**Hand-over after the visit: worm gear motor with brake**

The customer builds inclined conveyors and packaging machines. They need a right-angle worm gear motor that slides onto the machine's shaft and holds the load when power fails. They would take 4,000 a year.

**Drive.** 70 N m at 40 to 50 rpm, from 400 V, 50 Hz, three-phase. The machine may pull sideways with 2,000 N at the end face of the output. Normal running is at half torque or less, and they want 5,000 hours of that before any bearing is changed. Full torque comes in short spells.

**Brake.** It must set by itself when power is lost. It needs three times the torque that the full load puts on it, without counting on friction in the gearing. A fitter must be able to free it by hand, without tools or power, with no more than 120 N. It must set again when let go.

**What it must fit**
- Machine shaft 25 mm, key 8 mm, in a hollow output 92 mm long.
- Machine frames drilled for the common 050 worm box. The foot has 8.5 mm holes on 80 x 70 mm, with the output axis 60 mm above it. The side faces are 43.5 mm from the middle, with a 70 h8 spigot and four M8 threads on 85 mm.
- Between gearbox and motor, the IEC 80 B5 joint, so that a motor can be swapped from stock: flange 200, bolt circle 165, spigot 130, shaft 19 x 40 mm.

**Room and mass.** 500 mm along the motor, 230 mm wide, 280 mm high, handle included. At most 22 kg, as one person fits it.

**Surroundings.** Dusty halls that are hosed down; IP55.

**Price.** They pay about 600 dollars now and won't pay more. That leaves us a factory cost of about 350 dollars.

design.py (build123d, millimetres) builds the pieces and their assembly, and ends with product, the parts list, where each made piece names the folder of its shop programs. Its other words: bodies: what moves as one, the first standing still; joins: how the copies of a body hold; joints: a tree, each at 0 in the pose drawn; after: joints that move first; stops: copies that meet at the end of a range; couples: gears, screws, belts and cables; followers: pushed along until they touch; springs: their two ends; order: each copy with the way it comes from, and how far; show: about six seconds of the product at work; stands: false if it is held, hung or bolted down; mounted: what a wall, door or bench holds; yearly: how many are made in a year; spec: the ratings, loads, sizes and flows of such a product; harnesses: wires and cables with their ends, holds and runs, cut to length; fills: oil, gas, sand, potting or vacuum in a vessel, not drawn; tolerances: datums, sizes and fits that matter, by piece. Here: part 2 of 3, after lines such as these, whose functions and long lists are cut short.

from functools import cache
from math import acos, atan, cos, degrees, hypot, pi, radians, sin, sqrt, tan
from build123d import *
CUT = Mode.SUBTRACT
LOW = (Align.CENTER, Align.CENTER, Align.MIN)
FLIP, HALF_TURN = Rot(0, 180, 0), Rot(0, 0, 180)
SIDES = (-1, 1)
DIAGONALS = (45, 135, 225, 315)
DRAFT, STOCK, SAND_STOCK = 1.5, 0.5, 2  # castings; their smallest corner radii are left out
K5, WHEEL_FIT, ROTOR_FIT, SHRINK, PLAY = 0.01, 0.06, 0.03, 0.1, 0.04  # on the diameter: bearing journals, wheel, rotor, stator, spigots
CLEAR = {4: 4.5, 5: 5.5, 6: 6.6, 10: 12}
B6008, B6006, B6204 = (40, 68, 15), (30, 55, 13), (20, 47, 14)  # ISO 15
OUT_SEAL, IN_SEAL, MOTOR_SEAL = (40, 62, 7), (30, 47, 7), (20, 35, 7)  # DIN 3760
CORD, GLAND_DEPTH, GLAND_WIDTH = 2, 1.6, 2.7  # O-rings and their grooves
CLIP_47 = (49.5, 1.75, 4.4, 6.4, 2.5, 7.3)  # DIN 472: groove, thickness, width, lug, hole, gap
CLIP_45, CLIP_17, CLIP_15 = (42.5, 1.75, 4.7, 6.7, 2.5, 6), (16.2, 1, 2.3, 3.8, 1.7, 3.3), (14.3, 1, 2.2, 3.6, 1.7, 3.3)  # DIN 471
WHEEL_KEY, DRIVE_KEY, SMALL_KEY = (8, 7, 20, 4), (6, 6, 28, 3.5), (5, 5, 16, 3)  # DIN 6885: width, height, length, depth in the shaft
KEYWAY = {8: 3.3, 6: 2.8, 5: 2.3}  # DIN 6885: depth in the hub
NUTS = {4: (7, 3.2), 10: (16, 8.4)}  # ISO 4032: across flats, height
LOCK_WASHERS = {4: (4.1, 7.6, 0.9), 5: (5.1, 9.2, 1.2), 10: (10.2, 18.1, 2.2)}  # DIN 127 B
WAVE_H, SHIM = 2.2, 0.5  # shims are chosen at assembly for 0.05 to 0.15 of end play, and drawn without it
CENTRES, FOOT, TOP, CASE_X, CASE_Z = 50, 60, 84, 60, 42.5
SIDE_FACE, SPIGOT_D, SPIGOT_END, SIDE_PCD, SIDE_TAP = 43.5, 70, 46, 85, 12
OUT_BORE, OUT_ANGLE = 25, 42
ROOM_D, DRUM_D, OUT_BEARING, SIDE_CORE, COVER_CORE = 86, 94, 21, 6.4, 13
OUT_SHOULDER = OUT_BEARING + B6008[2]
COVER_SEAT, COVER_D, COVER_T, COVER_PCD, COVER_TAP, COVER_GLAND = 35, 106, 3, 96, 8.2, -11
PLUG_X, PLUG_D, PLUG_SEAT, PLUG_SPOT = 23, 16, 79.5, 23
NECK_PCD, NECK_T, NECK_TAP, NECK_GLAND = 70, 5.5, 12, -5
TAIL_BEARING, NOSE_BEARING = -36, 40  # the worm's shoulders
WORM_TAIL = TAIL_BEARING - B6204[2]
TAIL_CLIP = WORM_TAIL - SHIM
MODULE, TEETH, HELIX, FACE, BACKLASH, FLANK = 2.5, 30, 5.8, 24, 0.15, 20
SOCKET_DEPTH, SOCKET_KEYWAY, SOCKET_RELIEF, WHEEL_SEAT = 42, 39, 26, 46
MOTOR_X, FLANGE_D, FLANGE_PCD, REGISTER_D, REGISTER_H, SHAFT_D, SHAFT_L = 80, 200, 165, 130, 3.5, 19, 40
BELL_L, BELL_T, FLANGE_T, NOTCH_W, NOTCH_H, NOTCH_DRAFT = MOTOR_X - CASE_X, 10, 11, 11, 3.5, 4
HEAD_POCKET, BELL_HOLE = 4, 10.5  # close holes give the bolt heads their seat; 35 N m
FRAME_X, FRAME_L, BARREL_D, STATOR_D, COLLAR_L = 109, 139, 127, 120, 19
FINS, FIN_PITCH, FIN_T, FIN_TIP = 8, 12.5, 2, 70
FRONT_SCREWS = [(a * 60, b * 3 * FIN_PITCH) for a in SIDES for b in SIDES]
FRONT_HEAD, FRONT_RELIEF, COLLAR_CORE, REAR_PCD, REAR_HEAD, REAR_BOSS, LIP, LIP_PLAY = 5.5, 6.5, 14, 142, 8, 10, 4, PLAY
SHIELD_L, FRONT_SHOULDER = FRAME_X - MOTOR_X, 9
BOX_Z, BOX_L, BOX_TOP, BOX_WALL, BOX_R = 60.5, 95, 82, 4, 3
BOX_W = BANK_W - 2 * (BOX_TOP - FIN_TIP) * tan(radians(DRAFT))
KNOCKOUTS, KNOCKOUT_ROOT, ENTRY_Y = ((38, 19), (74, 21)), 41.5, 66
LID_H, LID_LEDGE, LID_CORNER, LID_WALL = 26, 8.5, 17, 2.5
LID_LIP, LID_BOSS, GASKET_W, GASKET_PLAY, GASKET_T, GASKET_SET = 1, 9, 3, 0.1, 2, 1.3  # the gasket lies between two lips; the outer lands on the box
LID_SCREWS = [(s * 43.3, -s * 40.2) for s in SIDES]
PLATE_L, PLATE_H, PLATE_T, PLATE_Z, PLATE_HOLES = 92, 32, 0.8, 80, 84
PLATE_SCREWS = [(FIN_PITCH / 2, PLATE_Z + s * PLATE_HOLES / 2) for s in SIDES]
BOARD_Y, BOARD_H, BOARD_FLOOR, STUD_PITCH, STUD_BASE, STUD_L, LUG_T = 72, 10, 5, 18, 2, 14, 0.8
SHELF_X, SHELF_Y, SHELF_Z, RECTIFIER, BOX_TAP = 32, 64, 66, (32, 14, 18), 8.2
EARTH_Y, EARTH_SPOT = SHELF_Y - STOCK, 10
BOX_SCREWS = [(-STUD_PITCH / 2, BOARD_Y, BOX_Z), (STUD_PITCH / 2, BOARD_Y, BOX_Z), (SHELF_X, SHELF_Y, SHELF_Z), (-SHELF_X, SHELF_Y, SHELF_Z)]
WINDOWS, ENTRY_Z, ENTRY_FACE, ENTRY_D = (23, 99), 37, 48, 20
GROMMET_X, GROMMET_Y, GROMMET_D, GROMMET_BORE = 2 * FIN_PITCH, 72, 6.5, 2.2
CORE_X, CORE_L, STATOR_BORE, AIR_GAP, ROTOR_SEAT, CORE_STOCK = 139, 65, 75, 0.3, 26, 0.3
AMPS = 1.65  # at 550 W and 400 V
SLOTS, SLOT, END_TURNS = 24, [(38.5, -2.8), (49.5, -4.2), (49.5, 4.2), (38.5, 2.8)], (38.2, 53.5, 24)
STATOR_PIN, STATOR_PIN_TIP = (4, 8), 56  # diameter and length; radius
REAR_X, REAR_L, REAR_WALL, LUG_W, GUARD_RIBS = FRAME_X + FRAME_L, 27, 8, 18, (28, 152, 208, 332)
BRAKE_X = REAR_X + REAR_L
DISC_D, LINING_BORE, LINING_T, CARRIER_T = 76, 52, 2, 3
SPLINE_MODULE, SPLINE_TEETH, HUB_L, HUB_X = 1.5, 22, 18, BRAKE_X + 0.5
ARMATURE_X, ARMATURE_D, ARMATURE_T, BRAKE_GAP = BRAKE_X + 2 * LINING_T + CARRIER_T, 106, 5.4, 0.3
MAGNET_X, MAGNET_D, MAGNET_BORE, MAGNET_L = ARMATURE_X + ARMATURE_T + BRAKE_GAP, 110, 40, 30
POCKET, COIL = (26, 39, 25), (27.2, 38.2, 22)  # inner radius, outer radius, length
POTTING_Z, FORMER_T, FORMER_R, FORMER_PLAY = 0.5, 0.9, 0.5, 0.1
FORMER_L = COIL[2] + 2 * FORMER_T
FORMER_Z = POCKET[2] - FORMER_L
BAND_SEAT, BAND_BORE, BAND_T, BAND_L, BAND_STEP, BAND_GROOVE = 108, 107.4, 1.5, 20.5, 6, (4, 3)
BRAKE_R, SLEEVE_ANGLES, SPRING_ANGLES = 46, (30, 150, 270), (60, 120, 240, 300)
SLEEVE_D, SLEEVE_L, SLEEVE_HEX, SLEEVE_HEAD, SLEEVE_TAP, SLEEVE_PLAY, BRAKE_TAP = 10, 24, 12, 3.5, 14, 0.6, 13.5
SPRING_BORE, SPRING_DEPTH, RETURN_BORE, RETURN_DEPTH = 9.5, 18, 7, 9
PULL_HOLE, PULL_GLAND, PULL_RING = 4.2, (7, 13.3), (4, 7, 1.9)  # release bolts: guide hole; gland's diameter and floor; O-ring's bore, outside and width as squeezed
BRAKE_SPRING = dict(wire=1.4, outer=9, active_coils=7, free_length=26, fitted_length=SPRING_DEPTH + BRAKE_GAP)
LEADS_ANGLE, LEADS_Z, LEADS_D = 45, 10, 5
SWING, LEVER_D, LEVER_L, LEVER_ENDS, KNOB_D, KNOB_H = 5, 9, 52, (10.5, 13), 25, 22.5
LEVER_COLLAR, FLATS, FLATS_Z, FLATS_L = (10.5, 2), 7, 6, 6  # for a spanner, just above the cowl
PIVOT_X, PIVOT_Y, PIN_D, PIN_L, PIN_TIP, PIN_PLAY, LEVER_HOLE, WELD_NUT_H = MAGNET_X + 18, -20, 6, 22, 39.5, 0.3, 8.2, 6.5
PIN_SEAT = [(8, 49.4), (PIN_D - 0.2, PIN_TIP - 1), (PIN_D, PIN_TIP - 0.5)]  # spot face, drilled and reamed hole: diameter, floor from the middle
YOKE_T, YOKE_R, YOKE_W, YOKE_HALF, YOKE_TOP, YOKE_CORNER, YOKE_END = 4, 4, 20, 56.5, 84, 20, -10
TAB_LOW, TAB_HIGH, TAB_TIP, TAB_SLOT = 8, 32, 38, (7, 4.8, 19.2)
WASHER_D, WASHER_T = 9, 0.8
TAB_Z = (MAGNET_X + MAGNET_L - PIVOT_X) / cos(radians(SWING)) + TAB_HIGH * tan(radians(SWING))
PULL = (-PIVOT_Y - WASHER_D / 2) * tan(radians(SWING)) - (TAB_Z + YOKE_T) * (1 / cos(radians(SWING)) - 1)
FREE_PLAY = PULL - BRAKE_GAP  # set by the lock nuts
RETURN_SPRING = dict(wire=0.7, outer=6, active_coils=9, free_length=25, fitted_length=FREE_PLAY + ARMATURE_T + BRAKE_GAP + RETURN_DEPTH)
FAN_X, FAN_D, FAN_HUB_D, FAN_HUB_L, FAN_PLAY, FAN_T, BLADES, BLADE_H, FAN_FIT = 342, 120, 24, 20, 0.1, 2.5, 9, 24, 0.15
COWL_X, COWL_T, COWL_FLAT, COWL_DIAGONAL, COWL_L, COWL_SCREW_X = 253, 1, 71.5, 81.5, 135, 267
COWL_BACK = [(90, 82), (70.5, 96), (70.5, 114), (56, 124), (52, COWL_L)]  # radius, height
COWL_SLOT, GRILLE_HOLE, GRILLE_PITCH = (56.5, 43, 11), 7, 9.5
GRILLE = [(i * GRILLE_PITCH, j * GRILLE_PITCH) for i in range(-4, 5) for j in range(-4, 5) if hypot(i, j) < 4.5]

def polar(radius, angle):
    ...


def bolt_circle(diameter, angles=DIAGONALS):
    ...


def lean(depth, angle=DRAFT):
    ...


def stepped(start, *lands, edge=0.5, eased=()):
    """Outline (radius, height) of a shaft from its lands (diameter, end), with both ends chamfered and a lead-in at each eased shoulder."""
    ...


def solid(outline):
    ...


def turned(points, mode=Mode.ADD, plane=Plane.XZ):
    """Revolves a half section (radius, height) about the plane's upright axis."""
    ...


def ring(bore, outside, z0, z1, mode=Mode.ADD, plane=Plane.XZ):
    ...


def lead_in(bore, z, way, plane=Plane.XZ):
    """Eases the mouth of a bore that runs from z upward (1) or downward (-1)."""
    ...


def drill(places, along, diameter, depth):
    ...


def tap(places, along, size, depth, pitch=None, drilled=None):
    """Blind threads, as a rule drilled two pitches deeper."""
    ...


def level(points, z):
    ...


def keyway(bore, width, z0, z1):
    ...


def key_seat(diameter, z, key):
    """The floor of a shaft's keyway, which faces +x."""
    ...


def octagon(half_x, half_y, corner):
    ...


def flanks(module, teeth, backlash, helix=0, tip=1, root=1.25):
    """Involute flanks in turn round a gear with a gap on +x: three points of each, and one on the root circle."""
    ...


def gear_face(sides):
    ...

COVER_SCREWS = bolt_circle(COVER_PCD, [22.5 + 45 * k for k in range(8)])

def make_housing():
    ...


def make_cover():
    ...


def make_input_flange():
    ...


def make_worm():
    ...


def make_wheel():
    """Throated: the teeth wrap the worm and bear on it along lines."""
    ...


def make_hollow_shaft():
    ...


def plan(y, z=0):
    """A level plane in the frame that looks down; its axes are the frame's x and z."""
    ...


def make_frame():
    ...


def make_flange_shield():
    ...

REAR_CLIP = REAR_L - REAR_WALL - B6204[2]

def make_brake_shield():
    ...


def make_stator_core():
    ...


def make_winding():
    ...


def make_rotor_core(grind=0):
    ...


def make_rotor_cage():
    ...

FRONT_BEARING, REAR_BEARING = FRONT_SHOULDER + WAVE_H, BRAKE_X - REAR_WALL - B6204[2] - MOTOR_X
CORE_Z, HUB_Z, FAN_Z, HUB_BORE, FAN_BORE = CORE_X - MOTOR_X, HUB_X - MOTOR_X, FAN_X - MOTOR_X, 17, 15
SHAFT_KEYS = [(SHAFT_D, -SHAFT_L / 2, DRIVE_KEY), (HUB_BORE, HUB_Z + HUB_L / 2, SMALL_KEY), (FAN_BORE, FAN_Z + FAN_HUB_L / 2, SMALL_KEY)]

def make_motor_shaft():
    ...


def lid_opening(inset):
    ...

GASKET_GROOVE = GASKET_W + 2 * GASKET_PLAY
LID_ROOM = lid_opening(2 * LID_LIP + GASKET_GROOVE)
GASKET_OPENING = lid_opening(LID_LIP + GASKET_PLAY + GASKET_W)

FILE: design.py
def gasket_outline(play=GASKET_PLAY):
    """Lies within the lid's outer lip, and passes inside the two screws."""
    x, y = BOX_L / 2 - LID_LIP - play, BOX_W / 2 - LID_LIP - play
    u, v = (abs(c) - CLEAR[4] / 2 - play for c in LID_SCREWS[0])
    half = [(x, y - 1.5), (x - 1.5, y), (-u, y), (-u, v), (-x, v)]
    return half + [(-a, -b) for a, b in half]


def lid_hump(outline, inset):
    """The raised middle of the lid, which falls to the ledge at both ends."""
    top = BOX_L / 2 - LID_CORNER - 0.4 * inset
    with BuildPart(mode=Mode.PRIVATE) as hump:
        with BuildSketch():
            Polygon(*outline, align=None)
        extrude(amount=LID_H, taper=DRAFT)
        with BuildSketch(Plane.XZ) as side:
            Trapezoid(2 * (top + LID_H - inset), LID_H - inset, 45, align=(Align.CENTER, Align.MIN))
            fillet(side.vertices().group_by(Axis.Y)[-1], 4 - inset)
        extrude(amount=BOX_W, both=True, mode=Mode.INTERSECT)
    return hump.part


def make_lid():
    with BuildPart() as lid:
        with BuildSketch():
            RectangleRounded(BOX_L, BOX_W, BOX_R)
        extrude(amount=LID_LEDGE, taper=DRAFT)
        add(lid_hump(octagon(BOX_L / 2, BOX_W / 2, LID_CORNER + 1), 0))
        with BuildSketch():
            Polygon(*gasket_outline(0), align=None)
        extrude(amount=GASKET_SET, taper=3, mode=CUT)
        with BuildSketch():  # the inner lip
            Polygon(*lid_opening(LID_LIP + GASKET_GROOVE), align=None)
        extrude(amount=GASKET_SET, taper=-3)
        add(lid_hump(LID_ROOM, LID_WALL), mode=CUT)
        with Locations(*LID_SCREWS):
            Cone(CLEAR[4] / 2 + lean(LID_LEDGE), CLEAR[4] / 2, LID_LEDGE, align=LOW, mode=CUT)
    return lid.part


def make_gasket():
    with BuildPart() as gasket:
        with BuildSketch():
            Polygon(*gasket_outline(), align=None)
            Polygon(*GASKET_OPENING, align=None, mode=CUT)
        extrude(amount=GASKET_T)
    return gasket.part


def make_rating_plate():
    with BuildPart() as plate:
        with BuildSketch():
            RectangleRounded(PLATE_L, PLATE_H, 1.5)
            with GridLocations(PLATE_HOLES, 0, 2, 1):
                Circle(1.25, mode=CUT)
        extrude(amount=PLATE_T)
    return plate.part


def make_star_link():
    """One of three: stacked along one row of studs for star, or side by side across the rows for delta."""
    with BuildPart() as link:
        with BuildSketch():
            SlotCenterToCenter(STUD_PITCH, 9)
            with GridLocations(STUD_PITCH, 0, 2, 1):
                Circle(CLEAR[4] / 2, mode=CUT)
        extrude(amount=LUG_T)
    return link.part


def make_fan():
    with BuildPart() as fan:
        turned(solid([(FAN_D / 2, 0), (FAN_D / 2 - 0.1, FAN_T), (FAN_HUB_D / 2, FAN_T), (FAN_HUB_D / 2 - 0.3, FAN_HUB_L)]))
        with BuildSketch(Plane.XY.offset(FAN_T)):
            with PolarLocations(FAN_D / 2 - 21, BLADES):
                Rectangle(38, FAN_T)
        extrude(amount=BLADE_H - FAN_T, taper=1)
        fillet(fan.faces().filter_by(Axis.Z).sort_by(Axis.Z)[1].inner_wires().edges(), 0.8)
        with BuildSketch(Plane.XY.offset(FAN_HUB_L / 2)):  # tight on the shaft, and drafted from its middle
            Circle((FAN_BORE - FAN_FIT) / 2)
            Rectangle(FAN_BORE / 2 + KEYWAY[SMALL_KEY[0]], SMALL_KEY[0], align=(Align.MIN, Align.CENTER))
        extrude(amount=FAN_HUB_L / 2, both=True, taper=-0.55, mode=CUT)
    return fan.part


def cowl_form(inset):
    """The cowl as a solid, inset from its outside: eight flats that run out into a round, stepped end."""
    flat, diagonal = COWL_FLAT - inset, COWL_DIAGONAL - inset
    with BuildPart() as form:
        with BuildSketch(Plane.XZ) as side:
            Polygon((-10, -10), (COWL_BACK[0][0], -10), *COWL_BACK, (-10, COWL_L), align=None)
            for corner, radius in zip(COWL_BACK[1:], (4, 12, 4, 5)):
                fillet(side.vertices().sort_by_distance(corner)[0], radius)
            if inset:
                offset(amount=-inset)
            split(bisect_by=Plane.YZ)
        revolve(axis=Axis.Z)
        with BuildSketch() as mouth:
            Polygon(*octagon(flat, flat, 2 * flat - diagonal * sqrt(2)), align=None)
            fillet(mouth.vertices(), 12 - inset)
        extrude(amount=COWL_L, mode=Mode.INTERSECT)
    return form.part


def make_cowl():
    with BuildPart() as cowl:
        add(cowl_form(0))
        add(cowl_form(COWL_T), mode=CUT)
        with BuildSketch(plan(COWL_FLAT, COWL_SLOT[0])):
            RectangleRounded(COWL_SLOT[2], COWL_SLOT[1], 2)
        extrude(amount=COWL_T, mode=CUT)
        for a in DIAGONALS:
            drill([(*polar(COWL_DIAGONAL + 1, a), COWL_SCREW_X - COWL_X)], (*polar(-1, a), 0), CLEAR[5], 3)
        with BuildSketch(Plane.XY.offset(COWL_L)):
            with Locations(*GRILLE):
                RectangleRounded(GRILLE_HOLE, GRILLE_HOLE, 1)
        extrude(amount=-COWL_T, mode=CUT)
    return cowl.part


# ---------------------------------------------------------------- Brake

SLEEVES, SPRINGS, PULLS = (bolt_circle(2 * BRAKE_R, angles) for angles in (SLEEVE_ANGLES, SPRING_ANGLES, (180, 0)))
SPLINE_BORE = flanks(SPLINE_MODULE, SPLINE_TEETH, 0, tip=1.15, root=0.7)
HUB_OUTLINE = stepped(0, (SPLINE_MODULE * (SPLINE_TEETH + 2), HUB_L))
MAGNET_OUTLINE = [*stepped(0, (BAND_SEAT, BAND_STEP), (MAGNET_D, MAGNET_L))[:-2], (MAGNET_D / 2, MAGNET_L - 2), (MAGNET_D / 2 - 2, MAGNET_L)]
LEVER_OUTLINE = stepped(-LEVER_ENDS[0], (8, 0), LEVER_COLLAR, (LEVER_D, LEVER_L), (8, LEVER_L + LEVER_ENDS[1]), edge=0.8)


def make_brake_hub():
    with BuildPart() as hub:
        extrude(gear_face(flanks(SPLINE_MODULE, SPLINE_TEETH, BACKLASH, tip=1.1)), amount=HUB_L, dir=(0, 0, 1))
        turned(solid(HUB_OUTLINE), Mode.INTERSECT)
        Hole(HUB_BORE / 2)
        keyway(HUB_BORE, SMALL_KEY[0], 0, HUB_L)
    return hub.part


def make_brake_disc():
    with BuildPart() as disc:
        with BuildSketch():
            Circle(DISC_D / 2)
            add(gear_face(SPLINE_BORE), mode=CUT)
        extrude(amount=CARRIER_T)
    return disc.part


def make_ring(bore, outside, length):
    with BuildPart() as plain:
        ring(bore, outside, 0, length)
    return plain.part


def make_lining():
    return make_ring(LINING_BORE, DISC_D, LINING_T)


def make_armature():
    with BuildPart() as armature:
        with BuildSketch():
            Circle(ARMATURE_D / 2)
            Circle(MAGNET_BORE / 2, mode=CUT)
            with PolarLocations(BRAKE_R + 5, 3, SLEEVE_ANGLES[0]):
                SlotCenterToCenter(10, SLEEVE_D + SLEEVE_PLAY, mode=CUT)
            with Locations(*PULLS):
                Circle(RETURN_BORE / 2, mode=CUT)
        extrude(amount=ARMATURE_T)
    return armature.part


def lead_hole():
    drill([(*polar(COIL[1] - 1, LEADS_ANGLE), LEADS_Z)], (*polar(1, LEADS_ANGLE), 0), LEADS_D, 20)


def make_magnet_body():
    with BuildPart() as body:
        turned(solid(MAGNET_OUTLINE))
        Hole(MAGNET_BORE / 2)
        lead_in(MAGNET_BORE, MAGNET_L, -1)
        ring(2 * POCKET[0], 2 * POCKET[1], 0, POCKET[2], CUT)
        drill(level(SPRINGS, 0), (0, 0, 1), SPRING_BORE, SPRING_DEPTH)
        drill(level(PULLS, 0), (0, 0, 1), SPRING_BORE, RETURN_DEPTH + WASHER_T)
        drill(level(PULLS, 0), (0, 0, 1), *PULL_GLAND)
        drill(level(PULLS, 0), (0, 0, 1), PULL_HOLE, MAGNET_L)
        for p in level(PULLS, 0):
            lead_in(PULL_GLAND[0], RETURN_DEPTH + WASHER_T, 1, Plane(p, x_dir=(1, 0, 0), z_dir=(0, -1, 0)))
        drill(level(SLEEVES, 0), (0, 0, 1), CLEAR[5], MAGNET_L)
        tap(level(SLEEVES, 0), (0, 0, 1), SLEEVE_D, SLEEVE_TAP, 1)
        for s in SIDES:
            for diameter, floor in PIN_SEAT:
                drill([(s * floor, PIVOT_Y, PIVOT_X - MAGNET_X)], (s, 0, 0), diameter, PIN_L)
        lead_hole()
    return body.part


def make_former():
    """Centres the winding on the inner pole, and keeps it off the steel."""
    bore, rim = POCKET[0] + FORMER_PLAY, COIL[1]
    with BuildPart() as former:
        turned([(bore + lean(FORMER_L, 0.6), 0), (rim, 0), (rim, FORMER_L), (bore, FORMER_L)])
        fillet(former.edges().filter_by(GeomType.CIRCLE).sort_by(SortBy.RADIUS)[:2], FORMER_R + FORMER_T)
        add(Pos(0, 0, FORMER_T) * make_coil(), mode=CUT)
    return former.part


def make_coil():
    with BuildPart() as coil:
        ring(2 * COIL[0], 2 * COIL[1], 0, COIL[2])
        fillet(coil.edges().filter_by(GeomType.CIRCLE).sort_by(SortBy.RADIUS)[:2], FORMER_R)
    return coil.part


def make_potting():
    with BuildPart() as potting:
        ring(2 * POCKET[0], 2 * POCKET[1], POTTING_Z, POCKET[2])
        ring(0, 2 * COIL[1], FORMER_Z, POCKET[2], CUT)
        lead_hole()  # the resin also closes round the leads
    return potting.part


def make_dust_band():
    """Stretched over its seats on the shield and the magnet body, clear of the armature."""
    return make_ring(BAND_BORE, BAND_BORE + 2 * BAND_T, BAND_L)


def make_sleeve():
    """Hollow M10 x 1 screw that sets the air gap and guides the armature."""
    with BuildPart() as sleeve:
        with BuildSketch():
            RegularPolygon(SLEEVE_HEX / 2, 6, major_radius=False)
        extrude(amount=SLEEVE_HEAD)
        turned(solid(stepped(0, (SLEEVE_D, SLEEVE_L))))
        Hole(CLEAR[5] / 2)
    return sleeve.part


def make_spring(wire, outer, fitted_length, **_):
    return make_ring(outer - 2 * wire, outer, fitted_length)  # the room that the coils take


def make_brake_spring():
    return make_spring(**BRAKE_SPRING)


def make_return_spring():
    return make_spring(**RETURN_SPRING)


def make_yoke():
    with BuildPart() as tab:  # reaches behind the magnet body
        with BuildSketch(plan(TAB_HIGH)):
            with BuildLine():
                FilletPolyline((YOKE_HALF, 0), (YOKE_HALF, TAB_Z), (TAB_TIP, TAB_Z), radius=YOKE_R)
                offset(amount=YOKE_T, side=Side.RIGHT)
            make_face()
        extrude(amount=TAB_HIGH - TAB_LOW, dir=(0, -1, 0))
        with BuildSketch(Plane.XY.offset(TAB_Z)):
            with Locations((BRAKE_R, TAB_SLOT[2])):
                SlotOverall(*TAB_SLOT[:2], rotation=90)
        extrude(amount=YOKE_T, mode=CUT)
    with BuildPart() as yoke:
        with BuildSketch():
            with BuildLine():
                FilletPolyline((YOKE_HALF, YOKE_END), (YOKE_HALF, YOKE_TOP - YOKE_CORNER), (YOKE_HALF - YOKE_CORNER, YOKE_TOP), (0, YOKE_TOP), radius=YOKE_R)
                offset(amount=YOKE_T, side=Side.RIGHT)
            make_face()
        extrude(amount=YOKE_W / 2, both=True)
        add(tab.part)
        drill([(YOKE_HALF, 0, 0)], (1, 0, 0), PIN_D + PIN_PLAY, YOKE_T)
        mirror(about=Plane.YZ)
        drill([(0, YOKE_TOP, 0)], (0, 1, 0), LEVER_HOLE, YOKE_T)
    return yoke.part


def make_lever():
    with BuildPart() as lever:
        turned(solid(LEVER_OUTLINE))
        with Locations((0, 0, FLATS_Z)), GridLocations(FLATS + LEVER_D, 0, 2, 1):
            Box(LEVER_D, LEVER_D, FLATS_L, align=LOW, mode=CUT)
    return lever.part


# ---------------------------------------------------------------- Bought parts

def hexagon(across, z0, z1, mode=Mode.ADD):
    with BuildPart(mode=Mode.PRIVATE) as prism:
        with BuildSketch(Plane.XY.offset(z0)):
            RegularPolygon(across / 2, 6, major_radius=False)
        extrude(amount=z1 - z0)
        if mode == Mode.ADD:
            turned(solid(stepped(z0, (1.17 * across, z1), edge=0.1 * across)), Mode.INTERSECT)
    add(prism.part, mode=mode)


@cache
def make_cap_screw(size, length):
    head, socket = {5: (8.5, 4), 6: (10, 5)}[size]
    with BuildPart() as screw:
        turned(solid(stepped(-length, (size, 0), (head, size))))
        hexagon(socket, 0.45 * size, size, CUT)
    return screw.part


@cache
def make_pan_screw(size, length):
    head, high = {2.2: (4.2, 1.8), 4: (8, 3.1), 5: (9.5, 3.7)}[size]
    with BuildPart() as screw:
        Cylinder(head / 2, high, align=LOW)
        fillet(screw.edges().sort_by(Axis.Z)[-1], 0.6 * high)
        ring(0, size, -length, 0)
        with Locations((0, 0, high)), PolarLocations(0, 2, angular_range=180):
            Box(head / 2, size / 5, high, mode=CUT)
    return screw.part


@cache
def make_bolt(size, length):
    with BuildPart() as bolt:
        hexagon(NUTS[size][0], 0, {4: 2.8, 10: 6.4}[size])
        turned(solid(stepped(-length, (size, 1))))
    return bolt.part


@cache
def make_nut(size, across, high):
    with BuildPart() as nut:
        hexagon(across, 0, high)
        Hole(size / 2)
    return nut.part


def make_bearing(bore, outside, width):
    """Inner and outer ring."""
    race = bore + 0.32 * (outside - bore)
    with BuildPart() as inner:
        ring(bore, race, 0, width)
        ring(bore, race + 2, width / 3, 2 * width / 3)  # a ridge for the row of balls
    with BuildPart() as outer:
        ring(race + PLAY, outside, 0, width)
        ring(bore, race + 2 + PLAY, width / 3 - PLAY / 2, 2 * width / 3 + PLAY / 2, CUT)
    return inner.part, outer.part


def make_seal(bore, outside, width):
    """The air side lies on z = 0."""
    r, rim = bore / 2, outside / 2
    with BuildPart() as seal:
        turned([(r + 1.5, 0), (rim - 0.5, 0), (rim, 0.5), (rim, width), (rim - 2, width), (rim - 2, 2), (r + 2.5, 2),
                (r + 2.5, width - 0.5), (r + 1.5, width - 0.5), (r, width - 1.7), (r, width - 2.2), (r + 1.2, 2), (r, 1.2), (r, 0.8)])
    return seal.part


def make_end_cap():
    with BuildPart() as cap:
        turned(solid(stepped(0, (B6204[1], 7))))
        ring(0, B6204[1] - 4, 2, 7, CUT)
    return cap.part


def make_o_ring(bore):
    with BuildPart() as seal:
        Torus((bore + CORD) / 2, CORD / 2)
    return seal.part


def make_shaft_circlip(groove, thickness, width, lug, hole, gap):
    inner, across, hanging = groove / 2, gap / 2 + hole, (Align.CENTER, Align.MAX)
    with BuildPart() as clip:
        with BuildSketch() as flat:
            with Locations((0, 0.2 * width)):
                Circle(inner + 0.8 * width)
            with Locations(*[(s * across, -0.6 * inner) for s in SIDES]):
                Rectangle(2 * hole, inner + lug, align=hanging)
            Circle(inner + lug, mode=Mode.INTERSECT)
            Circle(inner, mode=CUT)
            Rectangle(gap, groove, align=hanging, mode=CUT)
            fillet(flat.vertices(), 0.15 * width)
            with Locations(*[(s * across, -sqrt((inner + lug - hole) ** 2 - across ** 2)) for s in SIDES]):
                Circle(hole / 2, mode=CUT)
        extrude(amount=thickness)
    return clip.part


def make_bore_circlip(groove, thickness, width, lug, hole, gap):
    outer = groove / 2
    reach = outer - lug + hole
    angle = degrees(acos((gap / 2 + hole) / reach))
    with BuildPart() as clip:
        with BuildSketch() as flat:
            Circle(outer + width)
            with Locations((0, -0.2 * width)):
                Circle(outer - 0.8 * width, mode=CUT)
            with Locations(Rot(0, 0, 90 - angle) * Pos(-gap / 4, -outer)):
                Rectangle(2 * hole + gap / 2, 2 * lug)
            mirror(about=Plane.YZ)
            Circle(outer, mode=Mode.INTERSECT)
            Rectangle(gap, groove, align=(Align.CENTER, Align.MAX), mode=CUT)
            fillet(flat.vertices(), 0.2 * width)
            with Locations(*bolt_circle(2 * reach, (-angle, 180 + angle))):
                Circle(hole / 2, mode=CUT)
        extrude(amount=thickness)
    return clip.part


@cache
def make_lock_washer(size):
    bore, outside, thickness = LOCK_WASHERS[size]
    with BuildPart() as washer:
        ring(bore, outside, 0, thickness)
        with Locations(Location((outside / 2, 0, thickness / 2), (30, 0, 0))):
            Box(outside, thickness / 4, 4 * thickness, mode=CUT)
    return washer.part


def make_key(key):
    with BuildPart() as bar:
        with BuildSketch():
            SlotOverall(key[2], key[0])
        extrude(amount=key[1])
    return bar.part


def make_wave_washer():
    sheet = 0.6
    wave = (WAVE_H - sheet) / 2
    rims = [Edge.make_spline([(*polar(d / 2, a), wave + wave * cos(radians(3 * a))) for a in range(0, 360, 10)], periodic=True) for d in (39.2, 46.6)]
    with BuildPart() as washer:
        extrude(Face.make_surface_from_curves(*rims), amount=sheet, dir=(0, 0, 1))
    return washer.part


def make_plug():
    with BuildPart() as plug:
        turned(solid(stepped(-12, (PLUG_D, 0), (21, 3))))
        hexagon(8, -4.5, 3, CUT)
    return plug.part


def make_knob():
    with BuildPart() as knob:
        with Locations((0, 0, KNOB_H - KNOB_D / 2)):
            Sphere(KNOB_D / 2)
        split(bisect_by=Plane.XY)
        ring(0, 8, 0, 15.5, CUT)
    return knob.part


def make_gland():
    """As delivered: shut by its blanking disc."""
    with BuildPart() as gland:
        turned(solid(stepped(-8, (ENTRY_D, 0), (24, 19))[:-1] + [(11, 23), (8, 27)]))
        hexagon(25, 1, 6.5)
        hexagon(25, 7.5, 17)
        ring(0, 13, -8, 20, CUT)
        ring(0, 13, 22, 27, CUT)
    return gland.part


def make_grommet():
    with BuildPart() as grommet:
        turned(solid(stepped(-BOX_WALL - 1.7, (9, -BOX_WALL - 0.2), (GROMMET_D, 0.3), (9, 1.8))))
        ring(0, 4, -BOX_WALL - 2, 1, CUT)
        Hole(GROMMET_BORE / 2)  # its pierced skin closes on the sleeve of the brake's leads
    return grommet.part


STUDS = [(a * STUD_PITCH / 2, b * STUD_PITCH) for a in SIDES for b in (-1, 0, 1)]  # U1, V1, W1, W2, U2, V2


def make_terminal_board():
    with BuildPart() as board:
        with BuildSketch():
            RectangleRounded(STUD_PITCH + 16, 2 * STUD_PITCH + 12, 3)
        extrude(amount=BOARD_H)
        with Locations((0, 0, BOARD_H)), GridLocations(0, STUD_PITCH, 1, 2):
            CounterBoreHole(CLEAR[4] / 2, 4.5, BOARD_H - BOARD_FLOOR)
        drill(level(STUDS, BOARD_H), (0, 0, -1), 4, 5)
    return board.part


def make_stud():
    with BuildPart() as stud:
        turned(solid(stepped(-5, (4, 0), (8, STUD_BASE), (4, STUD_L))))
    return stud.part


def make_rectifier():
    with BuildPart() as rectifier:
        Box(*RECTIFIER, align=LOW)
        fillet(rectifier.edges().filter_by(Axis.Z), 1.5)
        Hole(CLEAR[4] / 2)
    return rectifier.part


# ---------------------------------------------------------------- Assembly

AXIS_Z = FOOT + CENTRES
BOX_X = FRAME_X + BOX_Z
STUD_Z = AXIS_Z + BOARD_Y + BOARD_H
LID_Z = AXIS_Z + BOX_TOP
PULL_X = ARMATURE_X - FREE_PLAY
TAB_X = PIVOT_X + TAB_Z + YOKE_T - PULL
LOCK = {size: washer[2] for size, washer in LOCK_WASHERS.items()}
NUT_LEVELS = [STUD_Z + STUD_BASE + LUG_T + k * (NUTS[4][1] + LUG_T) for k in (0, 1)]
LINK_X = BOX_X + STUD_PITCH / 2
STACK_TOPS = [(BOX_X + x, y, NUT_LEVELS[1] + more * LUG_T) for (x, y), more in zip(STUDS, (0, 0, 0, 2, 2, 1))]


def spot(x, across=0, up=0):
    return [x, across, AXIS_Z + up]


def on_motor(x, across=0, up=0):
    """A piece's z along the motor, its y upward."""
    return Location(spot(x, across, up)) * Plane.YZ.location


def on_output(z, x=0, up=0):
    """A piece's z along the output, toward the cover."""
    return Location((x, -z, FOOT + up)) * Plane.XZ.location


def facing(point, way):
    return Plane(tuple(point), z_dir=way).location


if __name__ == "__main__":
    out_inner, out_outer = make_bearing(*B6008)
    nose_inner, nose_outer = make_bearing(*B6006)
    inner, outer = make_bearing(*B6204)
    out_seal, motor_seal, small_key = make_seal(*OUT_SEAL), make_seal(*MOTOR_SEAL), make_key(SMALL_KEY)
    lining, sleeve, stud, pin = make_lining(), make_sleeve(), make_stud(), make_ring(0, PIN_D, PIN_L)
    brake_spring, return_spring = make_brake_spring(), make_return_spring()
    small_washer, pull_seal = make_ring(4.3, WASHER_D, WASHER_T), make_ring(*PULL_RING)
    output = on_output(0) * Rot(0, 0, OUT_ANGLE)
    yoke = on_motor(PIVOT_X, 0, PIVOT_Y) * Rot(-SWING, 0, 0)
    crown = yoke * Location((0, YOKE_TOP + YOKE_T, 0), (-90, 0, 0))
    bore_clip, link = make_bore_circlip(*CLIP_47), make_star_link()
    bearings = (MOTOR_X + FRONT_BEARING, MOTOR_X + REAR_BEARING)
    cowl_seats = [facing(spot(COWL_SCREW_X, *polar(COWL_DIAGONAL, a)), (0, *polar(1, a))) for a in DIAGONALS]
    assembly = Compound(children=[
        on_output(0) * make_housing(),  # Housing-1
        on_output(COVER_SEAT) * make_cover(),  # Cover-1
        on_output(COVER_SEAT + COVER_GLAND + GLAND_WIDTH / 2) * make_o_ring(82.5),  # Cover O-ring-1
        *[on_output(COVER_SEAT + COVER_T, *p) * make_cap_screw(5, 10) for p in COVER_SCREWS],  # Cover screw
        output * make_hollow_shaft(),  # Hollow shaft-1
        output * HALF_TURN * make_wheel(),  # Worm wheel-1
        output * HALF_TURN * key_seat(WHEEL_SEAT, 0, WHEEL_KEY) * make_key(WHEEL_KEY),  # Wheel key-1
        output * Pos(0, 0, FACE / 2) * make_shaft_circlip(*CLIP_45),  # Wheel circlip-1
        *[on_output(z) * out_inner for z in (-OUT_SHOULDER, OUT_BEARING)],  # Bearing 6008 inner
        *[on_output(z) * out_outer for z in (-OUT_SHOULDER, OUT_BEARING)],  # Bearing 6008 outer
        on_output(OUT_SHOULDER) * make_ring(55, B6008[1] - 0.2, SHIM),  # Output shim-1
        on_output(0.5 - SPIGOT_END) * out_seal,  # Output seal-1
        on_output(SPIGOT_END - 0.5) * FLIP * out_seal,  # Output seal-2
        on_motor(0) * make_worm(),  # Worm-1
        on_motor(NOSE_BEARING) * nose_inner,  # Bearing 6006 inner-1
        on_motor(NOSE_BEARING) * nose_outer,  # Bearing 6006 outer-1
        on_motor(WORM_TAIL) * inner,  # Bearing 6204 inner-1
        on_motor(WORM_TAIL) * outer,  # Bearing 6204 outer-1
        *[on_motor(x) * inner for x in bearings],  # Bearing 6204 2RS inner
        *[on_motor(x) * outer for x in bearings],  # Bearing 6204 2RS outer
        on_motor(TAIL_CLIP) * make_ring(37, B6204[1] - 0.2, SHIM),  # Worm shim-1
        *[on_motor(x - CLIP_47[1]) * bore_clip for x in (TAIL_CLIP, REAR_X + REAR_CLIP)],  # Bore circlip
        on_motor(-CASE_X) * make_end_cap(),  # End cap-1
        Location((PLUG_X, 0, FOOT + PLUG_SEAT)) * make_ring(16.2, 20, 1.5),  # Plug ring-1
        Location((PLUG_X, 0, FOOT + PLUG_SEAT + 1.5)) * make_plug(),  # Oil plug-1
        on_motor(CASE_X) * make_input_flange(),  # Input flange-1
        on_motor(CASE_X + NECK_GLAND + GLAND_WIDTH / 2) * make_o_ring(51.5),  # Flange O-ring-1
        on_motor(CASE_X + NECK_T) * FLIP * make_seal(*IN_SEAL),  # Input seal-1
        *[on_motor(CASE_X + NECK_T, *p) * make_cap_screw(6, 16) for p in bolt_circle(NECK_PCD)],  # Neck screw
        *[on_motor(MOTOR_X + FLANGE_T, *p) * make_lock_washer(10) for p in bolt_circle(FLANGE_PCD)],  # Flange washer
        *[on_motor(MOTOR_X - BELL_T + HEAD_POCKET, *p) * FLIP * make_bolt(10, 35) for p in bolt_circle(FLANGE_PCD)],  # Flange bolt
        *[on_motor(MOTOR_X + FLANGE_T + LOCK[10], *p) * make_nut(10, *NUTS[10]) for p in bolt_circle(FLANGE_PCD)],  # Flange nut
        on_motor(MOTOR_X) * make_flange_shield(),  # Flange shield-1
        *[on_motor(MOTOR_X + FRONT_HEAD, *p) * FLIP * make_cap_screw(5, 50) for p in FRONT_SCREWS],  # Front screw
        on_motor(MOTOR_X + FRONT_SHOULDER) * make_wave_washer(),  # Wave washer-1
        on_motor(MOTOR_X + 1) * motor_seal,  # Motor seal-1
        on_motor(BRAKE_X - 0.5) * FLIP * motor_seal,  # Motor seal-2
        on_motor(FRAME_X) * make_frame(),  # Motor frame-1
        on_motor(CORE_X) * make_stator_core(),  # Stator core-1
        Location(spot(BOX_X, 0, STATOR_PIN_TIP)) * make_ring(0, *STATOR_PIN),  # Stator pin-1
        on_motor(CORE_X) * make_winding(),  # Stator winding-1
        on_motor(CORE_X) * make_rotor_core(),  # Rotor core-1
        on_motor(CORE_X) * make_rotor_cage(),  # Rotor cage-1
        on_motor(MOTOR_X) * make_motor_shaft(),  # Motor shaft-1
        on_motor(MOTOR_X) * key_seat(*SHAFT_KEYS[0]) * make_key(DRIVE_KEY),  # Drive key-1
        *[on_motor(MOTOR_X) * key_seat(*seat) * small_key for seat in SHAFT_KEYS[1:]],  # Small key
        on_motor(REAR_X) * make_brake_shield(),  # Brake shield-1
        *[on_motor(REAR_X + REAR_HEAD, *p) * make_cap_screw(5, 16) for p in bolt_circle(REAR_PCD)],  # Rear screw
        Location(spot(FRAME_X + PLATE_Z, -FIN_TIP, FIN_PITCH / 2), (90, 0, 0)) * make_rating_plate(),  # Rating plate-1
        *[facing(spot(FRAME_X + z, -FIN_TIP - PLATE_T, y), (0, -1, 0)) * make_pan_screw(2.2, 6.5) for y, z in PLATE_SCREWS],  # Plate screw
        Location(spot(BOX_X, 0, BOARD_Y)) * make_terminal_board(),  # Terminal board-1
        *[Location((BOX_X + x, y, STUD_Z)) * stud for x, y in STUDS],  # Terminal stud
        *[Location((x, y, z + LOCK[4] if upper else NUT_LEVELS[0])) * make_nut(4, *NUTS[4]) for upper in (False, True) for x, y, z in STACK_TOPS],  # Terminal nut
        *[Location(p) * make_lock_washer(4) for p in STACK_TOPS],  # Terminal washer
        *[Location((LINK_X, s * STUD_PITCH / 2, NUT_LEVELS[1] + k * LUG_T), (0, 0, 90)) * link for k, s in enumerate((-1, 1, -1), -1)],  # Star link
        *[Location((LINK_X, s * STUD_PITCH, NUT_LEVELS[1] + k * LUG_T)) * small_washer for k, s in enumerate((1, -1), -1)],  # Link washer
        *[Location(spot(BOX_X, x, y + BOARD_FLOOR)) * make_pan_screw(4, 12) for x, y, _ in BOX_SCREWS[:2]],  # Board screw
        Location(spot(FRAME_X + SHELF_Z, SHELF_X, SHELF_Y)) * make_rectifier(),  # Rectifier-1
        Location(spot(FRAME_X + SHELF_Z, SHELF_X, SHELF_Y + RECTIFIER[2])) * make_pan_screw(4, 25),  # Rectifier screw-1
        Location(spot(FRAME_X + SHELF_Z, -SHELF_X, EARTH_Y)) * small_washer,  # Earth washer-1
        Location(spot(FRAME_X + SHELF_Z, -SHELF_X, EARTH_Y + WASHER_T)) * make_lock_washer(4),  # Earth lock washer-1
        Location(spot(FRAME_X + SHELF_Z, -SHELF_X, EARTH_Y + WASHER_T + LOCK[4])) * make_pan_screw(4, 8),  # Earth screw-1
        facing(spot(FRAME_X + ENTRY_Z, ENTRY_FACE, ENTRY_Y), (0, 1, 0)) * make_gland(),  # Cable gland-1
        on_motor(BOX_X + BOX_L / 2, GROMMET_X, GROMMET_Y) * make_grommet(),  # Grommet-1
        Location(spot(BOX_X, 0, BOX_TOP + GASKET_SET - GASKET_T)) * make_gasket(),  # Lid gasket-1
        Location((BOX_X, 0, LID_Z)) * make_lid(),  # Box lid-1
        *[Location((BOX_X + x, y, LID_Z + LID_LEDGE)) * make_lock_washer(4) for x, y in LID_SCREWS],  # Lid washer
        *[Location((BOX_X + x, y, LID_Z + LID_LEDGE + LOCK[4])) * make_pan_screw(4, 16) for x, y in LID_SCREWS],  # Lid screw
        on_motor(HUB_X) * make_brake_hub(),  # Brake hub-1
        on_motor(HUB_X + HUB_L) * make_shaft_circlip(*CLIP_17),  # Hub circlip-1
        on_motor(BRAKE_X + LINING_T) * make_brake_disc(),  # Brake disc-1
        *[on_motor(x) * lining for x in (BRAKE_X, ARMATURE_X - LINING_T)],  # Brake lining
        on_motor(ARMATURE_X) * make_armature(),  # Armature-1
        on_motor(MAGNET_X) * make_magnet_body(),  # Magnet body-1
        on_motor(MAGNET_X + MAGNET_L) * FLIP * make_seal(HUB_BORE - PLAY, MAGNET_BORE, 7),  # Brake seal-1
        on_motor(MAGNET_X + FORMER_Z) * make_former(),  # Coil former-1
        on_motor(MAGNET_X + FORMER_Z + FORMER_T) * make_coil(),  # Brake coil-1
        on_motor(MAGNET_X) * make_potting(),  # Coil potting-1
        *[on_motor(BRAKE_X, *p) * sleeve for p in SLEEVES],  # Gap sleeve
        on_motor(BRAKE_X - BAND_GROOVE[1]) * make_dust_band(),  # Dust band-1
        *[on_motor(MAGNET_X + MAGNET_L, *p) * make_lock_washer(5) for p in SLEEVES],  # Brake washer
        *[on_motor(MAGNET_X + MAGNET_L + LOCK[5], *p) * make_cap_screw(5, 55) for p in SLEEVES],  # Brake screw
        *[on_motor(ARMATURE_X + ARMATURE_T, *p) * brake_spring for p in SPRINGS],  # Brake spring
        *[on_motor(MAGNET_X + PULL_GLAND[1] - PULL_RING[2], *p) * pull_seal for p in PULLS],  # Pull seal
        *[on_motor(MAGNET_X + RETURN_DEPTH, *p) * small_washer for p in PULLS],  # Seal washer
        *[on_motor(PULL_X, *p) * return_spring for p in PULLS],  # Return spring
        *[on_motor(x, *p) * small_washer for x in (PULL_X - WASHER_T, TAB_X) for p in PULLS],  # Pull washer
        *[on_motor(PULL_X - WASHER_T, *p) * FLIP * make_bolt(4, 50) for p in PULLS],  # Pull bolt
        *[on_motor(TAB_X + WASHER_T, *p) * make_nut(4, 7, 5) for p in PULLS],  # Pull nut
        yoke * make_yoke(),  # Yoke-1
        *[facing(spot(PIVOT_X, s * PIN_TIP, PIVOT_Y), (0, s, 0)) * pin for s in SIDES],  # Pivot pin
        crown * Pos(0, 0, -YOKE_T - WELD_NUT_H) * make_nut(8, 14, WELD_NUT_H),  # Weld nut-1
        crown * make_lever(),  # Release lever-1
        crown * Pos(0, 0, LEVER_L) * make_knob(),  # Ball knob-1
        on_motor(FAN_X) * make_fan(),  # Fan-1
        on_motor(FAN_X + FAN_HUB_L + FAN_PLAY) * make_shaft_circlip(*CLIP_15),  # Fan circlip-1
        on_motor(COWL_X) * make_cowl(),  # Cowl-1
        *[seat * make_lock_washer(5) for seat in cowl_seats],  # Cowl washer
        *[seat * Pos(0, 0, LOCK[5]) * make_pan_screw(5, 8) for seat in cowl_seats],  # Cowl screw
    ])

PAINT, SILVER, CAST = "#c9cacc paint", "#d9dcdc paint", "aluminium A380"
X, Y, Z, BACK, NEAR, DOWN = [1, 0, 0], [0, 1, 0], [0, 0, 1], [-1, 0, 0], [0, -1, 0], [0, 0, -1]
LEVER_WAY = [-sin(radians(SWING)), 0, cos(radians(SWING))]
MADE = {
    "Housing": (CAST, SILVER), "Cover": (CAST, SILVER), "Input flange": (CAST, SILVER),
    "Worm": ("nitriding steel 31CrMoV9", "steel"),
    "Worm wheel": ("bronze CuSn12", "bronze"), "Hollow shaft": ("steel C45", "steel"),
    "Motor frame": (CAST, PAINT), "Flange shield": (CAST, PAINT), "Brake shield": ("cast iron", PAINT), "Box lid": (CAST, PAINT),
    "Stator core": ("electrical steel M400-50A", "steel"), "Stator winding": ("copper winding", "copper"),
    "Rotor core": ("electrical steel M400-50A", "steel"), "Rotor cage": (CAST, "aluminium"),
    "Motor shaft": ("steel C45", "steel"), "Rating plate": ("aluminium 5052-H32", "#e6d8c8 paint"),
    "Lid gasket": ("foam", "black rubber"),
    "Star link": ("brass C260", "brass"), "Fan": ("PP-GF30", "black plastic"), "Cowl": ("steel DC01", PAINT),
    "Brake hub": ("steel C45", "blackened steel"), "Brake disc": ("steel C45", "phosphated steel"),
    "Armature": ("mild steel S235", "phosphated steel"), "Magnet body": ("mild steel S235", "zinc steel"),
    "Coil former": ("PA6-GF30", "black plastic"), "Brake coil": ("copper winding", "copper"), "Coil potting": ("cast epoxy", "black plastic"),
    "Gap sleeve": ("free-cutting steel 11SMnPb30", "zinc steel"), "Brake spring": ("spring steel", "steel"), "Return spring": ("spring steel", "steel"),
    "Yoke": ("structural steel S355", "zinc steel"), "Release lever": ("alloy steel 42CrMo4", "chrome"), "Dust band": ("rubber EPDM", "black rubber"),
}
STANDARD = {
    "Cover screw": "ISO4762 M5x10", "Neck screw": "ISO4762 M6x16", "Front screw": "ISO4762 M5x50", "Rear screw": "ISO4762 M5x16", "Brake screw": "ISO4762 M5x55",
    "Flange bolt": "ISO4017 M10x35", "Flange nut": "ISO4032 M10",
    "Seal washer": "ISO7089 M4", "Pull nut": "ISO10511 M4", "Pull washer": "ISO7089 M4", "Earth washer": "ISO7089 M4", "Link washer": "ISO7089 M4", "Terminal nut": "ISO4032 M4",
    "Board screw": "ISO7045 M4x12", "Rectifier screw": "ISO7045 M4x25", "Earth screw": "ISO7045 M4x8", "Lid screw": "ISO7045 M4x16",
    "Cowl screw": "ISO7045 M5x8", "Plate screw": "TAPPING 2.2x6.5", "Cover O-ring": "ORING 82.5x2", "Flange O-ring": "ORING 51.5x2",
    **{f"Bearing {size} {part}": f"BEARING {size}" for size in (6008, 6006, 6204) for part in ("inner", "outer")},  # open, in the oil
}


def bought(name, material, finish, grams, **more):
    return {"bought": name, "material": material, "finish": finish, "grams": grams, **more}


def lock_washer(size, grams):
    return bought("spring lock washer M{}, DIN 127 B, {} x {} x {}".format(size, *LOCK_WASHERS[size]), "spring steel", "zinc steel", grams)


def thread(male, size, pitch, z0, z1, at=(0, 0)):
    return {"male": male, "d": size, "pitch": pitch, "from": [*at, z0], "to": [*at, z1]}


def bands(*fits):
    """Round seats on a piece's axis: diameter, height, band."""
    return {"features": [{"at": [0, 0, z], "d": d, "size": band} for d, z, band in fits]}


def copies(name, last, first=1):
    return [f"{name}-{k}" for k in range(first, last + 1)]


def bearing(size, k):
    return [f"Bearing {size} inner-{k}", f"Bearing {size} outer-{k}"]


def put(names, way=None, travel=60, **more):
    return {"put": [names] if isinstance(names, str) else names, **({"from": way, "travel": travel} if way else {}), **more}


def group(name, *steps):
    return {"group": name, "steps": list(steps)}


THREADS = {
    "Release lever": [thread(True, 8, 1.25, -LEVER_ENDS[0], -2), thread(True, 8, 1.25, LEVER_L + 2, LEVER_L + LEVER_ENDS[1])],
    "Gap sleeve": [thread(True, SLEEVE_D, 1, MAGNET_X - BRAKE_X - 1.5, SLEEVE_L)],
    "Magnet body": [thread(False, SLEEVE_D, 1, 0, SLEEVE_TAP, p) for p in SLEEVES],
}

LOCKED = [("Cover screw", 8, "Housing-1"), ("Neck screw", 4, "Housing-1"), ("Front screw", 4, "Motor frame-1"), ("Rear screw", 4, "Motor frame-1"),
          ("Board screw", 2, "Motor frame-1"), ("Rectifier screw", 1, "Motor frame-1"), ("Release lever", 1, "Weld nut-1"), ("Ball knob", 1, "Release lever-1")]

def in_box(x, y, z):
    """A point of the motor frame, in the product."""
    return spot(FRAME_X + z, x, y)


def lug(k, tier, out):
    return {"on": f"Terminal stud-{k + 1}", "by": "ring M4", "at": [BOX_X + STUDS[k][0], STUDS[k][1], NUT_LEVELS[tier] - LUG_T], "out": out, "row": Z}


def lead(name, net, first, second, length, via, wire, amps, after):
    return {"name": name, "after": after, "ends": {"a": first, "b": second}, "runs": [["a", length, *via, "b"]], "wires": [[net, "a.1", "b.1", wire, amps]]}


def winding_lead(k, name, net, colour, length):
    row, across = k // 3, STUDS[k][1]
    start = {"on": "Stator winding-1", "by": "lead", "at": in_box(across, sqrt(END_TURNS[1] ** 2 - across ** 2), WINDOWS[row]), "out": Z}
    return lead(name, net, start, lug(k, 0, X if row else BACK), length, [], f"0.5 mm2 {colour} silicone 600 V", AMPS, "Rectifier screw-1")


def rectifier_lead(k, net, across, length, via):
    start = {"on": "Rectifier-1", "by": "ferrule", "at": in_box(SHELF_X + across, SHELF_Y + 14, SHELF_Z - RECTIFIER[0] / 2), "out": BACK}
    return lead(f"Rectifier {net}", net, start, lug(k, 1, BACK), length, via, "0.5 mm2 yellow silicone 600 V", 0.2, "Star link-1")


# In star for 400 V. The supply is connected on site, through the gland to U1, V1, W1 and the earth screw,
# from a motor-protective breaker set to the rated current, which is its fuse and its overload trip.
HARNESSES = [
    *[winding_lead(k, *row) for k, row in enumerate([("U1", "L1", "black", 47), ("V1", "L2", "brown", 44), ("W1", "L3", "grey", 47),
                                                     ("W2", "STAR", "grey", 47), ("U2", "STAR", "black", 44), ("V2", "STAR", "brown", 47)])],
    rectifier_lead(1, "L2", 3, 58, [in_box(18, 88, 30)]),
    rectifier_lead(2, "L3", -3, 32, [in_box(24, 84, 34)]),
    {"name": "Brake leads", "after": "Star link-1",
     "ends": {"dc": {"on": "Rectifier-1", "by": "ferrule", "at": in_box(SHELF_X - 2, GROMMET_Y, SHELF_Z + RECTIFIER[0] / 2), "out": X, "row": Z, "pitch": 5},
              "coil": {"on": "Brake coil-1", "by": "lead", "at": spot(MAGNET_X + LEADS_Z, *polar(COIL[1], LEADS_ANGLE)), "out": [0, *polar(1, LEADS_ANGLE)], "row": X, "pitch": 2}},
     "holds": {"grommet": {"by": "Grommet-1", "at": spot(BOX_X + BOX_L / 2 - BOX_WALL / 2, GROMMET_X, GROMMET_Y), "along": X}},
     "runs": [{"via": ["dc", 24, "grommet", 114, spot(COWL_X, GROMMET_X, 65), spot(BRAKE_X, 27, 61), spot(MAGNET_X - 2, 40, 47), "coil"], "cover": "sleeve"}],
     "wires": [["+180V", "dc.1", "coil.1", "AWG24 black PTFE 600 V", 0.12], ["0V", "dc.2", "coil.2", "AWG24 black PTFE 600 V", 0.12]]},
]
BOARD = "motor terminal board, 6 studs M4, 500 V 16 A"

product = {
    "name": "Worm gear motor with brake",
    "yearly": 4000,
    "pieces": {
        **{name: {"folder": name.lower().replace(" ", "_"), "material": material, "finish": finish, **({"threads": THREADS[name]} if name in THREADS else {})}
           for name, (material, finish) in MADE.items()},
        **{name: {"bought": size, **({"finish": "zinc steel"} if size.startswith("ISO4762") else {})} for name, size in STANDARD.items()},
        "Output seal": bought("rotary shaft seal 40 x 62 x 7, type AS, nbr", "rubber", "black rubber", 27),
        "Input seal": bought("rotary shaft seal 30 x 47 x 7, type AS, nbr", "rubber", "black rubber", 16),
        "Motor seal": bought("rotary shaft seal 20 x 35 x 7, type AS, nbr", "rubber", "black rubber", 10),
        "Brake seal": bought("rotary shaft seal 17 x 40 x 7, type AS, nbr", "rubber", "black rubber", 14),
        "Pull seal": bought("O-ring 3.8 x 1.9, nbr", "rubber", "black rubber", 0.1),
        "Pull bolt": bought("hexagon bolt DIN 931 M4 x 50, plain shank, thread 14 long", "steel", "zinc steel", 5.8, threads=[thread(True, 4, 0.7, -36, -50)]),
        **{f"Bearing 6204 2RS {part}": bought("deep groove ball bearing 6204-2RS, 20 x 47 x 14, sealed and greased", "bearing steel 100Cr6", "steel", grams)
           for part, grams in (("inner", 40), ("outer", 66))},
        "Brake lining": bought("friction facing ring 76 x 52 x 2, asbestos-free, ground both sides, friction 0.35, 250 C", "phenolic friction compound", "dark brown plastic", 9),
        "End cap": bought("bore sealing cap 47 x 7, nbr on steel", "rubber", "black rubber", 15),
        "Wheel key": bought("parallel key DIN6885 A 8 x 7 x 20, steel C45", "steel C45", "bright steel", 8),
        "Drive key": bought("parallel key DIN6885 A 6 x 6 x 28, steel C45", "steel C45", "bright steel", 7.5),
        "Small key": bought("parallel key DIN6885 A 5 x 5 x 16, steel C45", "steel C45", "bright steel", 3),
        "Bore circlip": bought("bore circlip DIN 472 47 x 1.75, groove 49.5 x 1.85", "spring steel", "blackened steel", 6.5, flexible=True),  # stiff, sprung in with pliers
        "Wheel circlip": bought("shaft circlip DIN 471 45 x 1.75, groove 42.5 x 1.85", "spring steel", "blackened steel", 7.5, flexible=True),  # stiff, sprung on with pliers
        "Hub circlip": bought("shaft circlip DIN 471 17 x 1, groove 16.2 x 1.1", "spring steel", "blackened steel", 0.8, flexible=True),  # stiff, sprung on with pliers
        "Fan circlip": bought("shaft circlip DIN 471 15 x 1, groove 14.3 x 1.1", "spring steel", "blackened steel", 0.7, flexible=True),  # stiff, sprung on with pliers
        "Wave washer": bought("wave spring washer for bearing 6204, 46.6 x 39.2 x 0.6, 90 N", "spring steel", "bright steel", 2.3, flexible=True),
        "Worm shim": bought("shim ring 37 x 47 x 0.5, steel, DIN 988", "steel strip, cold rolled", "steel", 2.5),
        "Output shim": bought("shim ring 55 x 68 x 0.5, steel, DIN 988", "steel strip, cold rolled", "steel", 4.9),
        "Pivot pin": bought("grooved pin ISO 8745 6 x 22, half its length grooved, hardened steel", "hardened steel", "blackened steel", 4.9),
        "Stator pin": bought("grooved pin ISO 8740 4 x 8, steel", "steel", "blackened steel", 0.8),
        "Flange washer": lock_washer(10, 2.5), "Brake washer": lock_washer(5, 0.4), "Cowl washer": lock_washer(5, 0.4),
        "Terminal washer": lock_washer(4, 0.2), "Earth lock washer": lock_washer(4, 0.2), "Lid washer": lock_washer(4, 0.2),
        "Oil plug": bought("screw plug DIN908 M16x1.5, steel, hexagon socket 8", "mild steel S235", "zinc steel", 22, threads=[thread(True, PLUG_D, 1.5, 0, -12)]),
        "Plug ring": bought("flat sealing ring DIN 7603 16 x 20 x 1.5, vulcanised fibre, for M16", "vulcanised fibre", "dark grey plastic", 0.2),  # seals at 12 N m
        "Ball knob": bought("ball knob 25 mm, M8, black", "phenolic plastic", "polished black plastic", 10, threads=[thread(False, 8, 1.25, 0, 14.5)]),
        "Weld nut": bought("hexagon weld nut DIN 929 M8, plain steel", "mild steel S235", "steel", 6, threads=[thread(False, 8, 1.25, 0, WELD_NUT_H)]),  # plated with the yoke
        "Cable gland": bought("cable gland M20 x 1.5 with blanking disc, nylon, IP68", "PA6", "light grey plastic", 13, threads=[thread(True, ENTRY_D, 1.5, 0, -8)]),
        "Grommet": bought("rubber grommet, blind, for a 6.5 mm hole, bore 4, 4.5 mm panel", "rubber", "black rubber", 0.3),
        "Terminal board": bought(BOARD, "bakelite", "brown plastic", 22),
        "Terminal stud": bought(BOARD, "brass", "brass", 2.5, threads=[thread(True, 4, 0.7, STUD_BASE, STUD_L)]),
        "Rectifier": bought("brake rectifier module, half-wave with varistor, 400 V AC to 180 V DC, 1 A", "PA6", "black plastic", 18),
    },
    "bodies": {
        "frame": ["Housing-1"],
        "rotor": ["Motor shaft-1", "Rotor core-1", "Rotor cage-1", "Drive key-1", *copies("Small key", 2), "Worm-1", "Bearing 6006 inner-1", "Bearing 6204 inner-1",
                  *copies("Bearing 6204 2RS inner", 2), "Brake hub-1", "Hub circlip-1", "Brake disc-1", *copies("Brake lining", 2), "Fan-1", "Fan circlip-1"],  # the disc also floats along the hub's teeth
        "output": ["Hollow shaft-1", "Worm wheel-1", "Wheel key-1", "Wheel circlip-1", *copies("Bearing 6008 inner", 2)],
        "lever": ["Yoke-1", "Weld nut-1", "Release lever-1", "Ball knob-1"],
        "pull 1": ["Pull bolt-1", "Pull nut-1", "Pull washer-1", "Pull washer-3"],
        "pull 2": ["Pull bolt-2", "Pull nut-2", "Pull washer-2", "Pull washer-4"],
        "armature": ["Armature-1"],
    },
